Laboratory staff fill, label and sample cryovials at the bench, often with a pipette in one hand. They need a 50-place bench rack that keeps each vial upright and still while the other hand works its screw cap. Full racks are carried level in gloved hands. Empty racks are stacked, wiped with 70% ethanol or dilute bleach, and steamed lying flat. They must not hold liquid. One corner place is marked as the first.

The vial is given: barrel 12.4 mm, cap 13.5 mm, 48.5 mm tall when capped. Its hollow base is 10 mm inside and 4 mm deep, with four slots at 90°, 1.6 mm wide and 3 mm high. Its bottom edges are chamfered 0.4 mm.

The maker is a labware moulder. Its tools open along one line, without side actions, and hand assembly may take a minute.

| Need | Target or limit |
|---|---|
| Volume | 20,000 a year |
| Works cost, tools apart | 2 dollars at most |
| Footprint, grips included | 230 × 115 mm at most |
| Empty mass | 120 g at most |
| Standard cryovial hole | 12.7 to 13.8 mm clear, lead-in 0.5 mm or more |
| Vial's turn as its cap is worked | 10° in all at most |
| Torque on a vial, without damage | 300 N mm, both ways |
| Closing a cap at any place: 120 N mm with 5 N down | Rack stays put on a dry bench |
| Force to lift a vial out | 2 N at most |
| Capped vial above the rack | 20 mm or more |
| Gap between caps, however vials lean | 2 mm or more |
| Finger room under the grips | 15 mm or more |
| Hard push down on any vial | 100 N, without damage |
| Temperature | −196 °C (nitrogen) to 121 °C (steam) |

The designer's answer:

## What one hand does to the rack

The carrying load is small. Fifty vials at about 4.5 g each, filled, plus a 100 g rack weigh about 3.2 N. The cap sets the harder cases:

- The vial must not turn in the rack: 300 N mm at worst.
- The rack must not turn on the bench: 120 N mm with 5 N down, worst at a corner place.
- A hard push of 100 N near the middle bends the whole rack.

## Fitting fifty places into the footprint

I choose 5 rows of 10 at 19 mm pitch. Upright caps then stand 19 − 13.5 = 5.5 mm apart.

The wells are 21 mm deep, 12.8 mm across at the floor and about 13.2 mm near the mouth. Play lets a cap's top lean about 1.2 mm, so two caps leaning together keep about 3 mm. The capped vial stands 48.5 − 21 = 27.5 mm proud.

| Choice | Alternative | Why it loses |
|---|---|---|
| 5 × 10 wells | 4 × 13 | With the same margins, 12 × 19 + 34 = 262 mm long; limit 230 |
| | 6 × 9 | 5 × 19 + 26.5 = 121.5 mm wide; limit 115 |
| 19 mm pitch | 17 mm | Leaning caps come within about 1 mm |
| 21 mm deep wells | 12 mm | Each cap leans about 2 mm, leaving 1.5 mm |
| Hollow shell with hanging cups | Solid block of the same outline | About 310 cm³ × 0.9 = 280 g; limit 120 |
| Keys in the vial's slots | Gripping collar | 300 / 6.2 = 48 N of friction, so about 48 N to pull a vial out; limit 2 |
| Rubber feet | Bare plastic rim | At a friction of 0.3, about 75 N mm at a corner; 120 needed |

## Stopping the vial without gripping it

Four radial keys stand on each well floor, 1.2 mm thick at the root and 2.5 mm high. If a vial lands on them, a twist of less than a quarter turn brings its slots over the keys. Their rounded tops lead it in, and it drops by its own weight.

The slots leave about 1.9° of play each way. The keys' 0.3 mm root fillets fit inside the chamfer on the vial's edge.

The skirt bears at a mean radius of 5.6 mm, so each key takes 300 / (4 × 5.6) = 13.4 N. With that force at half height, and no help counted from the well wall, the root sees 13.4 × 1.25 / (3.4 × 1.2² / 6) = 21 MPa. Polypropylene yields at around 30 MPa. If only two keys bear, the stress doubles to about 41 MPa and passes yield. The keys must be moulded evenly, and this case reworked with the wall's help counted; if it still fails, the keys must be thicker.

## Stopping the rack on the bench

Four feet stand in the corners, 46.25 and 92 mm from the centre lines. Every well centre lies inside them, so a straight push on a vial cannot tip the rack.

At a corner well, most of the 5 N goes into the nearest foot, and the rack tries to pivot there. The other three feet carry 0.25 N each from the rack's weight, and two of them share a little of the push. With a friction of 0.8 they hold 0.8 × (0.25 × (92.5 + 184 + 206) + 0.44 × 92.5 + 0.18 × 184) ≈ 155 N mm.

A fifth foot limits sag. It cannot stand at the exact centre, because the cups there leave only 1.9 mm each side. It stands half a pitch away, where four cups leave room, and crossed webs tie it to them. It is set 0.4 mm clear of the bench. If it were level with the others, it would take load from the corners, which have the long levers.

For 100 N at mid-span, I count the two long walls and the deck left between the wells, about 6,600 mm⁴. The stress at the rim is then (100 × 184 / 4) × 15.8 / 6,600 ≈ 11 MPa. Unsupported sag would be about 1.5 mm, so the fifth foot lands at roughly 27 N. A 5 N push sags the rack less than 0.1 mm and leaves the corner feet in charge.

## A shell that leaves a straight-opening tool

Deck and skirt are 1.6 mm thick, cups 1.2 mm and well floors 1.5 mm. Ten cross webs, 12 mm deep, tie the cups to the long walls. They taper from 0.96 to 0.75 mm, thin enough to limit sink marks in the deck.

The skirt flares 2.5° toward its open rim. Bores and cups have 0.5° of draft, and the keys 2°. A 4 mm drain in each floor empties the well, and lets the core pin bear on the opposite tool half.

The carrying ledges are the awkward feature. At the rim they would need no special parting, but fingers could not get under them. I put their undersides 17.5 mm above the rim, which is 18.7 mm above the bench. The wall below each ledge is a panel drafted the other way, so the core half can form it and the ledge's underside. The parting line steps up around the panel, and no side action is needed. The panel's wall varies from 1.2 mm at the rim to 2.1 mm under the ledge.

Two pin gates enter in dimples 0.5 mm deep, so a gate pip can rise to deck level without standing above it. Pads behind the dimples keep the wall even. Closed, each dimple would keep about a drop, so a groove 3 mm wide runs through it into a well on either side. The groove is as deep as the dimple, which leaves 0.5 − 0.5 = 0 mm below the outlet and 1.6 − 0.5 = 1.1 mm of deck under the groove. A shallow stroke marks the first well and runs out into its mouth.

## Feet that hold without glue

Glue takes poorly on both polypropylene and silicone, so each foot snaps in. Its 5.8 mm barb passes a 5 mm bead and sits in a 5.5 mm bore. A slit 9 mm high lets the boss spread when the bead strips off its tool pin. It also vents the blind bore, where air, steam or boiling nitrogen would otherwise push on the foot.

## Materials and processes

| Piece | Count | Material | Process | What it asks of the shape |
|---|---|---|---|---|
| Body | 1 | Polypropylene | Injection moulding, one cavity, three-plate tool | Even walls, draft, stepped parting |
| Foot | 5 | Silicone, 60 Shore A | Compression moulding, 49 cavities | Parting at the pad's shoulder; a barb that strips out |

Polypropylene takes the steam, ethanol and bleach at a low price. Polycarbonate is tougher when cold but costs more, and repeated steaming weakens it. Silicone stands the steam and the wiping, and stays soft further into the cold than common rubbers. At 100,000 feet a year, 49 cavities need about 2,040 shots.

The rack has no bought parts. Users supply the vials.

## Assembly

1. Mould the body and cool it flat.
2. Check keys, gate scars and flatness.
3. Turn it over and push in five feet until the pads seat.
4. Stand it on a plate and check that it does not rock.
5. Try a vial: it must drop in, lock both ways and lift out.

## Check against the brief

| Target | Verdict |
|---|---|
| 20,000 a year | Met: 2,000 working hours give the one body cavity 6 minutes a shot, and the 49 foot cavities almost an hour |
| Works cost | Not costed; one body moulding, no side actions and glue-free feet serve it, but material, machine time and handwork must be priced |
| Hand assembly in a minute | Not shown; the five feet and the checks must be timed |
| Footprint | Met: 205 × 102.5 mm |
| Mass | Met: 101 g |
| Standard hole | Met as drawn: 12.8 mm at its narrowest, 1 mm mouth radius; moulded bores must be gauged, and the core pins enlarged if any fall under 12.7 mm |
| Vial's turn | Met while the vial is seated: about 3.7° in all; lifted 2.5 mm, it turns freely |
| 300 N mm on a vial | Not shown: 21 MPa if four keys share, but 41 MPa on two; to be reworked, then tested |
| Rack stays put | To be tested; about 155 N mm estimated at a corner |
| Lift-out force | Met for a clean, dry vial: its weight, under 0.1 N |
| Vial above the rack | Met: 27.5 mm |
| Gap between caps | Met: about 3 mm at full lean, and about 2.6 mm if both vials still stand on top of the keys |
| Finger room | Met: 18.7 mm |
| 100 N push | To be tested; the 11 MPa is for bending along the rack, and the cross webs are still to be worked out |
| Holding no liquid | To be tested; the wells have drains, and the two gate dimples and the stroke open into wells, but drops may cling |
| −196 to 121 °C | To be tested, for cold cracking and warping in steam |

Before the body's tool is ordered, a wetting test must show that the two gate dimples drain through their grooves.

I accept these trade-offs, except where a point is called open:

- With no hand bearing down, the empty rack resists only about 0.8 × 1 × 103 = 82 N mm. A tighter cap needs a push as it is opened.
- Below about −60 °C the feet harden, and they grip only once thawed. Very cold polypropylene is brittle and must not be knocked. This is open: the buyer must say how racks are handled out of nitrogen, and if they crack, the body needs a material tougher in the cold.
- Vials without matching slots stand in the wells but do not lock.
- Stacked racks rest on the flat deck corners and hold by friction alone. The pads' centres land only about 1.6 mm inside the flat, so a stack must be set down squarely. This is open until a stacking trial; if racks slip, the deck needs stops.
- The bore is only 0.1 mm above the standard's lower limit. That keeps lean small but needs good control of shrinkage.

design.py (build123d, millimetres) builds the pieces and their assembly, and ends with product, the parts list, where each made piece names the folder of its shop programs. Its other words: bodies: what moves as one, the first standing still; joins: how the copies of a body hold; joints: a tree, each at 0 in the pose drawn; loose: taken away before the rest moves; stops: copies that meet at the end of a range; order: each copy with the way it comes from, and how far; show: about six seconds of the product at work; comes_out: pulls right out; prop: only held or worked on; carries: the load of its use; yearly: how many are made in a year; spec: the ratings, loads, sizes and flows of such a product; turn: leaves its place by turning.

FILE: design.py
from math import asin, degrees, radians, tan

from build123d import *


# Shell: sizes at the rim, which is the body's z = 0
WIDTH, LENGTH, HEIGHT = 102.5, 194, 23
FLARE, CORNER_R, EDGE_R = 2.5, 3, 2.5
WALL = 1.6
DRAFT = 0.5  # of bores, cups, webs, bosses and end panels
KEY_DRAFT = 2  # of keys and drains

# Carrying ledges, and the end panels under them, which are drafted the other way
OVERALL, LEDGE_W, LEDGE_T, LEDGE_TIP_R, LEDGE_EDGE_R = 205, 64, 1.8, 3, 0.8
PANEL_W, PANEL_TOP_W, PANEL_H, PANEL_SINK = 80, 76, 17.5, 0.4

# Wells: the standard cryovial hole, 12.7 to 13.8 clear; BORE is at the floor
ROWS, COLUMNS, PITCH = 5, 10, 19
BORE, MOUTH_R = 12.8, 1
WELL_DEPTH, CUP_WALL, FLOOR_T, FLOOR_R, ROOT_R, DRAIN_D = 21, 1.2, 1.5, 0.4, 0.3, 4
KEYS, KEY_T, KEY_H, KEY_TOP_R, KEY_CLEAR = 4, 1.2, 2.5, 0.5, 6  # they lock the matching vial's slotted base
WEB_L, WEB_T, WEB_H = 99, 0.6 * WALL, 12  # thickness at the root; cross webs carry a push on a vial out to the skirt

# Dimples in the deck for the gate pips, the grooves that drain them, and the stroke that marks well A1 and drains into it
DIMPLE_D, DIMPLE_FLOOR_D, DIMPLE_DEPTH, PIP_D, GROOVE_W = 6.5, 5, 0.5, 1.5, 3
DIMPLE_X, DIMPLE_Y = 1.5 * PITCH, 3 * PITCH
MARK_L, MARK_W, MARK_DEPTH, MARK_X, MARK_Y = 3, 0.6, 0.2, -46.2, -86

# Feet: four in the skirt's corners, outside all wells, and a fifth among the middle cups
FOOT_INSET, PAD_D, PAD_H, PAD_R = 5, 8, 1.2, 1
BARB_D, BARB_LAND, TIP_D, STEM_L = 5.8, 0.8, 4.2, 4.5
RELIEF = 0.4  # the fifth foot only stops sag, so that the corner feet grip the bench

# Foot sockets: the barb snaps behind a bead; a slit vents the socket and lets the bead strip off its pin
BOSS_D, SOCKET_D, BEAD_D, BEAD_H, LEAD_IN = 8, 5.5, 5, 1.5, 0.5
SLIT_W, SLIT_H, SLIT_TURN = 2, 9, 15  # turned off the long wall, to open clear of the corner cup

# The user's standard 2 ml self-standing cryovial and its screw cap, sold apart from the rack
VIAL_D, VIAL_H, VIAL_BORE, VIAL_FLOOR, VIAL_EDGE = 12.4, 47, 9, 1, 0.4
SKIRT_BORE, SKIRT_H, SLOT_W, SLOT_H = 10, 4, 1.6, 3
NECK_D, NECK_H, CAP_LEAD, CAP_TURN = 11, 7.5, 3, 450
CAP_D, CAP_DEPTH, CAP_TOP, FLUTES, FLUTE_D = 13.5, 7, 1.5, 24, 0.6

SLOPE = tan(radians(DRAFT))
CEILING = HEIGHT - WALL
FLOOR_Z = HEIGHT - WELL_DEPTH
CUP_Z = FLOOR_Z - FLOOR_T
RIM_Z = PAD_H  # above the bench: the corner bosses are flush with the rim
WELL_X, WELL_Y = (ROWS - 1) / 2 * PITCH, (COLUMNS - 1) / 2 * PITCH
FOOT_X, FOOT_Y = WIDTH / 2 - FOOT_INSET, LENGTH / 2 - FOOT_INSET
GATES = [(x, -DIMPLE_Y) for x in (-DIMPLE_X, DIMPLE_X)]
MIDDLE = (PITCH / 2, 0)
FEET = [Pos(*MIDDLE, RELIEF),
        *[Pos(i * FOOT_X, j * FOOT_Y) * Rot(Z=j * (i * SLIT_TURN - 90)) for i in (-1, 1) for j in (-1, 1)]]
ON_BASE = (Align.CENTER, Align.CENTER, Align.MIN)


def tub(inset):
    """The flared block with rounded edges: the outside at inset 0, the hollow at one wall."""
    with BuildPart() as block:
        Box(WIDTH - 2 * inset, LENGTH - 2 * inset, HEIGHT - inset, align=ON_BASE)
        draft(block.faces().filter_by(Axis.Z, reverse=True), Plane.XY, FLARE)
        fillet(block.edges().filter_by(Plane.XY, reverse=True), CORNER_R - inset)
        fillet(block.faces().sort_by(Axis.Z)[-1].edges(), EDGE_R - inset)
    return block.part


def panel():
    """The trapezoid face under the front ledge; the mould's parting follows its outline."""
    y = PANEL_SINK - LENGTH / 2
    half = [(PANEL_W / 2, y, 0), (PANEL_TOP_W / 2, y - PANEL_H * SLOPE, PANEL_H)]
    return Face(Wire.make_polygon(half + [(-x, y, z) for x, y, z in half[::-1]]))


def ledge():
    """The front carrying ledge, rooted in the end wall."""
    with BuildPart() as grip:
        with Locations((0, -OVERALL / 2, PANEL_H)):
            Box(LEDGE_W, (OVERALL - LENGTH) / 2 + WALL, LEDGE_T, align=(Align.CENTER, Align.MIN, Align.MIN))
        fillet(grip.edges().filter_by(Axis.Z).group_by(Axis.Y)[0], LEDGE_TIP_R)
        fillet(grip.edges().group_by(Axis.Z)[-1].sort_by(Axis.Y)[:-1], LEDGE_EDGE_R)
    return grip.part


def cup():
    """The outside of one well, hanging from the deck."""
    radius, depth = BORE / 2 + CUP_WALL, CEILING - CUP_Z
    with BuildPart() as outside:
        with Locations((0, 0, CUP_Z)):
            Cone(radius, radius + depth * SLOPE, depth, align=ON_BASE)
        fillet(outside.edges().sort_by(Axis.Z)[0], CUP_WALL)
    return outside.part


def rib(thickness, height, angle):
    """A drafted rib's section, filleted to a strip that lies in the wall it stands on."""
    with BuildSketch() as section:
        Trapezoid(thickness, height, 90 - angle, align=(Align.CENTER, Align.MIN))
        Rectangle(2 * thickness, ROOT_R, align=(Align.CENTER, Align.MAX))
        fillet(section.vertices().sort_by_distance((0, 0))[:2], ROOT_R)
    return section.sketch


def web(length):
    """A thin rib along x, hanging from the deck."""
    with BuildPart() as hanging:
        with BuildSketch(Plane.YZ), Locations((0, CEILING)):
            add(rib(WEB_T, WEB_H, DRAFT), rotation=180)
        extrude(amount=length / 2, both=True)
    return hanging.part


def key():
    """A round-topped rib on a well's floor, drafted at its inner end too."""
    end = Plane.XZ.offset(KEY_CLEAR / 2)
    with BuildPart() as standing:
        with BuildSketch(end) as section:
            add(rib(KEY_T, KEY_H, KEY_DRAFT))
            fillet(section.vertices().group_by(Axis.Y)[-1], KEY_TOP_R)
        extrude(amount=BORE / 2)
        split(bisect_by=end.rotated((KEY_DRAFT, 0, 0)))
    return Pos(Z=FLOOR_Z) * standing.part


def well():
    """The room in one well: rounded mouth, drafted bore and drain, less the keys."""
    mouth, foot = (BORE / 2 + WELL_DEPTH * SLOPE, HEIGHT), (BORE / 2, FLOOR_Z)
    drain = (DRAIN_D / 2 + FLOOR_T * tan(radians(KEY_DRAFT)), FLOOR_Z)
    with BuildPart() as room:
        with BuildSketch(Plane.XZ) as half:
            Polygon((0, CUP_Z), (DRAIN_D / 2, CUP_Z), drain, foot, mouth,
                    (PITCH / 2, HEIGHT), (0, HEIGHT + MOUTH_R), align=None)
            fillet(half.vertices().sort_by_distance(mouth)[0], MOUTH_R)
            fillet(half.vertices().sort_by_distance(foot)[0], FLOOR_R)
        revolve()
        split(bisect_by=Plane.XY.offset(HEIGHT), keep=Keep.BOTTOM)
        with PolarLocations(0, KEYS):
            add(key(), mode=Mode.SUBTRACT)
    return room.part


def bosses():
    """The five bosses for the feet; the outer four fill the skirt's corners, and end within its wall."""
    with BuildPart() as posts:
        with Locations(FEET):
            Cone(BOSS_D / 2, BOSS_D / 2 + CEILING * SLOPE, CEILING, align=ON_BASE)
        with GridLocations(WIDTH - FOOT_INSET, LENGTH - FOOT_INSET, 2, 2):
            Box(FOOT_INSET, FOOT_INSET, CEILING, align=ON_BASE)
        add(tub(WALL / 2), mode=Mode.INTERSECT)
    return posts.part


def socket():
    """The room in one boss: lead-in, bead, drafted core, and the slit along x."""
    bead, bore, depth = BEAD_D / 2, SOCKET_D / 2, CEILING - RELIEF
    with BuildPart() as room:
        with BuildSketch(Plane.XZ):
            Polygon((0, 0), (bead + LEAD_IN, 0), (bead, LEAD_IN), (bead, BEAD_H), (bore, BEAD_H + bore - bead),
                    (bore - depth * SLOPE, depth), (0, depth), align=None)
        revolve()
        with BuildSketch(Plane.YZ):
            Trapezoid(SLIT_W, SLIT_H, 90 - DRAFT, align=(Align.CENTER, Align.MIN))
        extrude(amount=BOSS_D / 2 + ROOT_R)
    return room.part


def make_body():
    with BuildPart() as body:
        # Deck and skirt, with a panel and a ledge at each end
        add(tub(0))
        for turn, out in ((0, -1), (180, 1)):
            face = panel().rotate(Axis.Z, turn)
            extrude(face, WALL, dir=(0, out, 0), mode=Mode.SUBTRACT)
            extrude(face, WALL, dir=(0, -out, 0))
            add(ledge().rotate(Axis.Z, turn))
        add(tub(WALL), mode=Mode.SUBTRACT)
        # Cups and cross webs
        with GridLocations(PITCH, PITCH, ROWS, COLUMNS):
            add(cup())
        fillet(body.edges(Select.LAST).group_by(Axis.Z)[-1], ROOT_R)
        with GridLocations(0, PITCH, 1, COLUMNS):
            add(web(WEB_L))
        # Bosses and their sockets; two crossed webs tie the middle one to its four cups
        add(bosses())
        with Locations(MIDDLE), PolarLocations(0, 2, start_angle=45, angular_range=180):
            add(web(PITCH))
        with Locations(FEET):
            add(socket(), mode=Mode.SUBTRACT)
        # Wells
        with GridLocations(PITCH, PITCH, ROWS, COLUMNS):
            add(well(), mode=Mode.SUBTRACT)
        # Dimples, each backed by a pad that keeps the wall even and drained into two wells, and the gate pips
        for z, mode in ((CEILING, Mode.ADD), (HEIGHT, Mode.SUBTRACT)):
            with Locations(GATES), Locations((0, 0, z - DIMPLE_DEPTH)):
                Cone(DIMPLE_FLOOR_D / 2, DIMPLE_D / 2, DIMPLE_DEPTH, align=ON_BASE, mode=mode)
        with Locations(GATES), Locations((0, 0, HEIGHT - DIMPLE_DEPTH)):
            Box(PITCH, GROOVE_W, 2 * DIMPLE_DEPTH, rotation=(0, 0, 45), align=ON_BASE, mode=Mode.SUBTRACT)
            Cylinder(PIP_D / 2, DIMPLE_DEPTH, align=ON_BASE)
        with Locations((MARK_X, MARK_Y, HEIGHT)):
            Box(MARK_L, MARK_W, 2 * MARK_DEPTH, mode=Mode.SUBTRACT)
    return body.part


def make_foot():
    neck, barb, shoulder = BEAD_D / 2, BARB_D / 2, BEAD_H + (BARB_D - BEAD_D) / 2
    with BuildPart() as foot:
        Cylinder(PAD_D / 2, PAD_H, align=ON_BASE)
        fillet(foot.edges().sort_by(Axis.Z)[0], PAD_R)
        # Stem with one barb, ramped toward the tip
        with BuildSketch(Plane.XZ), Locations((0, PAD_H)):
            Polygon((0, 0), (neck, 0), (neck, BEAD_H), (barb, shoulder), (barb, shoulder + BARB_LAND),
                    (TIP_D / 2, STEM_L), (0, STEM_L), align=None)
        revolve()
    return foot.part


def make_vial():
    with BuildPart() as vial:
        Cylinder(VIAL_D / 2, VIAL_H - NECK_H, align=ON_BASE)
        Cylinder(NECK_D / 2, VIAL_H, align=ON_BASE)
        with Locations((0, 0, VIAL_H)):
            Hole(VIAL_BORE / 2, VIAL_H - SKIRT_H - VIAL_FLOOR)
        # Skirt, slotted for the keys
        Cylinder(SKIRT_BORE / 2, SKIRT_H, align=ON_BASE, mode=Mode.SUBTRACT)
        with PolarLocations(VIAL_D / 2, KEYS):
            Box(VIAL_D / 2, SLOT_W, SLOT_H, align=ON_BASE, mode=Mode.SUBTRACT)
        chamfer(vial.edges().group_by(Axis.Z)[0], VIAL_EDGE)
    return vial.part


def make_cap():
    with BuildPart() as cap:
        Cylinder(CAP_D / 2, CAP_DEPTH + CAP_TOP, align=ON_BASE)
        Cylinder(NECK_D / 2, CAP_DEPTH, align=ON_BASE, mode=Mode.SUBTRACT)
        with PolarLocations(CAP_D / 2, FLUTES):
            Hole(FLUTE_D / 2)
    return cap.part


# The vial stands in corner well E1, where the feet have the least grip against the cap's torque
VIAL_AT = Vector(WELL_X, -WELL_Y, RIM_Z + FLOOR_Z)
CAP_AT = VIAL_AT + (0, 0, VIAL_H - CAP_DEPTH)

if __name__ == "__main__":
    foot = make_foot()
    assembly = Compound(children=[
        Location((0, 0, RIM_Z)) * make_body(),  # Body-1
        *[place * foot for place in FEET],  # Foot
        Location(VIAL_AT) * make_vial(),  # Vial-1
        Location(CAP_AT) * make_cap(),  # Vial cap-1
    ])

FOOT_COPIES = [f"Foot-{n + 1}" for n in range(len(FEET))]
UP, DOWN = [0, 0, 1], [0, 0, -1]
LIFT = 30
PLAY = round(degrees(asin(SLOT_W / VIAL_D) - asin(KEY_T / VIAL_D)), 1)  # each way, until the slots meet the keys
CAP_RISE = CAP_LEAD * CAP_TURN / 360
RACK_N, VIAL_N, CAP_N = 1, 0.025, 0.005  # weights
HARD_PUSH_N = 100  # down on a vial
BY_LEDGE = {"grip": "Body-1", "at": [0, LEDGE_TIP_R - OVERALL / 2, RIM_Z + PANEL_H], "source": "worked"}
BY_CAP = {"grip": "Vial cap-1", "at": CAP_AT + (CAP_D / 2, 0, CAP_DEPTH / 2), "hold": "Body-1", "source": "worked"}
IN_WELL, ON_NECK = ["Vial-1", "Body-1"], ["Vial cap-1", "Vial-1"]

product = {
    "name": "50-place cryovial workstation rack",
    "yearly": 20000,
    "pieces": {
        "Body": {"folder": "body", "material": "PP", "finish": "#f5381c plastic"},
        "Foot": {"folder": "foot", "material": "silicone", "finish": "dark grey rubber"},
        "Vial": {"bought": "cryovial 2 ml, self-standing", "prop": True, "material": "PP", "finish": "clear", "grams": 2,
                 "threads": [{"male": True, "d": NECK_D, "pitch": CAP_LEAD,
                              "from": [0, 0, VIAL_H], "to": [0, 0, VIAL_H - CAP_RISE]}]},
        # The cap seats on the vial's rim; its sealing lip is left undrawn
        "Vial cap": {"bought": "cryovial screw cap", "prop": True, "material": "PP", "finish": "white plastic", "grams": 0.5,
                     "threads": [{"male": False, "d": NECK_D, "pitch": CAP_LEAD,
                                  "from": [0, 0, CAP_DEPTH - CAP_RISE], "to": [0, 0, CAP_DEPTH]}]},
    },
    "bodies": {"rack": ["Body-1", *FOOT_COPIES], "vial": ["Vial-1"], "cap": ["Vial cap-1"]},
    "joins": [[name, "Body-1", "snap"] for name in FOOT_COPIES],  # the barb is drawn unsqueezed
    "joints": [
        # The turn is the seated vial's play; lifted over the keys it turns freely, and seats every quarter turn
        {"name": "vial", "type": "turn-slide", "on": "rack", "moves": "vial", "at": VIAL_AT, "axis": UP,
         "range": {"slide": [0, LIFT], "turn": [-PLAY, PLAY]}, "loose": True},
        {"name": "cap", "type": "screw", "on": "vial", "moves": "cap", "at": CAP_AT, "axis": UP,
         "pitch": CAP_LEAD, "range": [0, CAP_TURN], "comes_out": True},
    ],
    "stops": [{"joint": "vial.slide", "at": 0, "between": IN_WELL},
              {"joint": "vial.turn", "at": -PLAY, "between": IN_WELL},
              {"joint": "vial.turn", "at": PLAY, "between": IN_WELL},
              {"joint": "cap", "at": 0, "between": ON_NECK}],
    "order": [
        {"put": ["Body-1"]},
        {"put": FOOT_COPIES, "from": DOWN, "travel": 2 * STEM_L},
        # The rack is sold empty: the user adds these two
        {"put": ["Vial-1"], "from": UP, "travel": LIFT},
        {"put": ["Vial cap-1"], "from": UP, "travel": 2 * CAP_DEPTH},
    ],
    "show": [{"move": {"vial.slide": LIFT}, "seconds": 1}, {"move": {"vial.slide": 0}, "seconds": 1},
             {"move": {"vial.turn": PLAY}, "seconds": 0.2}, {"move": {"cap": CAP_TURN}, "seconds": 1.8},
             {"move": {"cap": 0}, "seconds": 1.8}, {"move": {"vial.turn": -PLAY}, "seconds": 0.2}],
    "carries": [{"on": ["Body-1"], "newtons": 10}],  # 50 full vials and the push on a cap
    "spec": {
        "size": [OVERALL, WIDTH, None], "grams": 101,  # the empty rack, 24 high on its feet
        "mates": [["Body-1", "cryovial hole"]],
        "wetted": ["Body-1", *FOOT_COPIES, "Vial-1", "Vial cap-1"],  # body and feet by spills and washing only
        "meets": ["water", "ethanol", "bleach", "autoclave"],
        "range_c": [-196, 121],  # below about -60 C the feet are hard: their barbs stay caught, but they grip a bench only once thawed
        "loads": [{"joint": "vial.turn", "newton_metres": 0.3},
                  *[{"on": "Body-1", "newtons": HARD_PUSH_N, "way": DOWN, "at": [x, y, VIAL_AT.Z]}  # in wells E1, C1, C3 and A5
                    for x, y in ((WELL_X, -WELL_Y), (0, -WELL_Y), (0, 2 * PITCH - WELL_Y), (-WELL_X, -PITCH / 2))]],
        "acts": [
            {"act": "lift", "mate": "bench", "from": 0, "to": 50, **BY_LEDGE, "curve": [[0, RACK_N], [50, RACK_N]]},
            {"act": "tube into hole", "joint": "vial.slide", "from": LIFT, "to": KEY_H, **BY_CAP, "by": [IN_WELL],
             "curve": [[LIFT, -VIAL_N], [KEY_H, -VIAL_N]]},
            # Standing on the keys' tops, the vial turns freely; the joint's turn is only the play once it is seated
            {"act": "turn the vial on the keys until its slots find them", "mate": "cryovial", "from": 0, "to": 360 / KEYS, **BY_CAP,
             "curve": [[0, 0.05], [360 / KEYS, 0.05]]},
            {"act": "let the vial drop over the keys", "joint": "vial.slide", "from": KEY_H, "to": 0, **BY_CAP, "by": [IN_WELL],
             "curve": [[KEY_H, -VIAL_N], [0, -VIAL_N]]},
            {"act": "take up the play at the keys", "joint": "vial.turn", "from": 0, "to": PLAY, **BY_CAP, "by": [IN_WELL],
             "curve": [[0, 0.05], [PLAY, 0.05]]},
            {"act": "screw cap open", "joint": "cap", "from": 0, "to": CAP_TURN, **BY_CAP, "by": [ON_NECK],
             "curve": [[0, 60], [30, 5], [CAP_TURN, 2]], "source": "usual for cryovial caps"},
            {"act": "take the loose cap off", "mate": "cryovial", "from": 0, "to": CAP_DEPTH, **BY_CAP,
             "curve": [[0, CAP_N], [CAP_DEPTH, CAP_N]]},
            {"act": "screw cap close", "joint": "cap", "from": CAP_TURN, "to": 0, **BY_CAP, "by": [ON_NECK],
             "curve": [[CAP_TURN, 2], [30, 5], [0, 120]], "source": "usual for cryovial caps"},
            {"act": "tube from hole", "joint": "vial.slide", "from": 0, "to": LIFT, **BY_CAP, "by": [IN_WELL],
             "curve": [[0, VIAL_N], [LIFT, VIAL_N]]},
            # The corner feet stand on the corners of the deck below and hold by friction; racks do not interlock
            {"act": "stack the empty rack", "mate": "second rack", "from": 50, "to": 0, **BY_LEDGE,
             "curve": [[50, -RACK_N], [0, -RACK_N]]},
        ],
    },
}
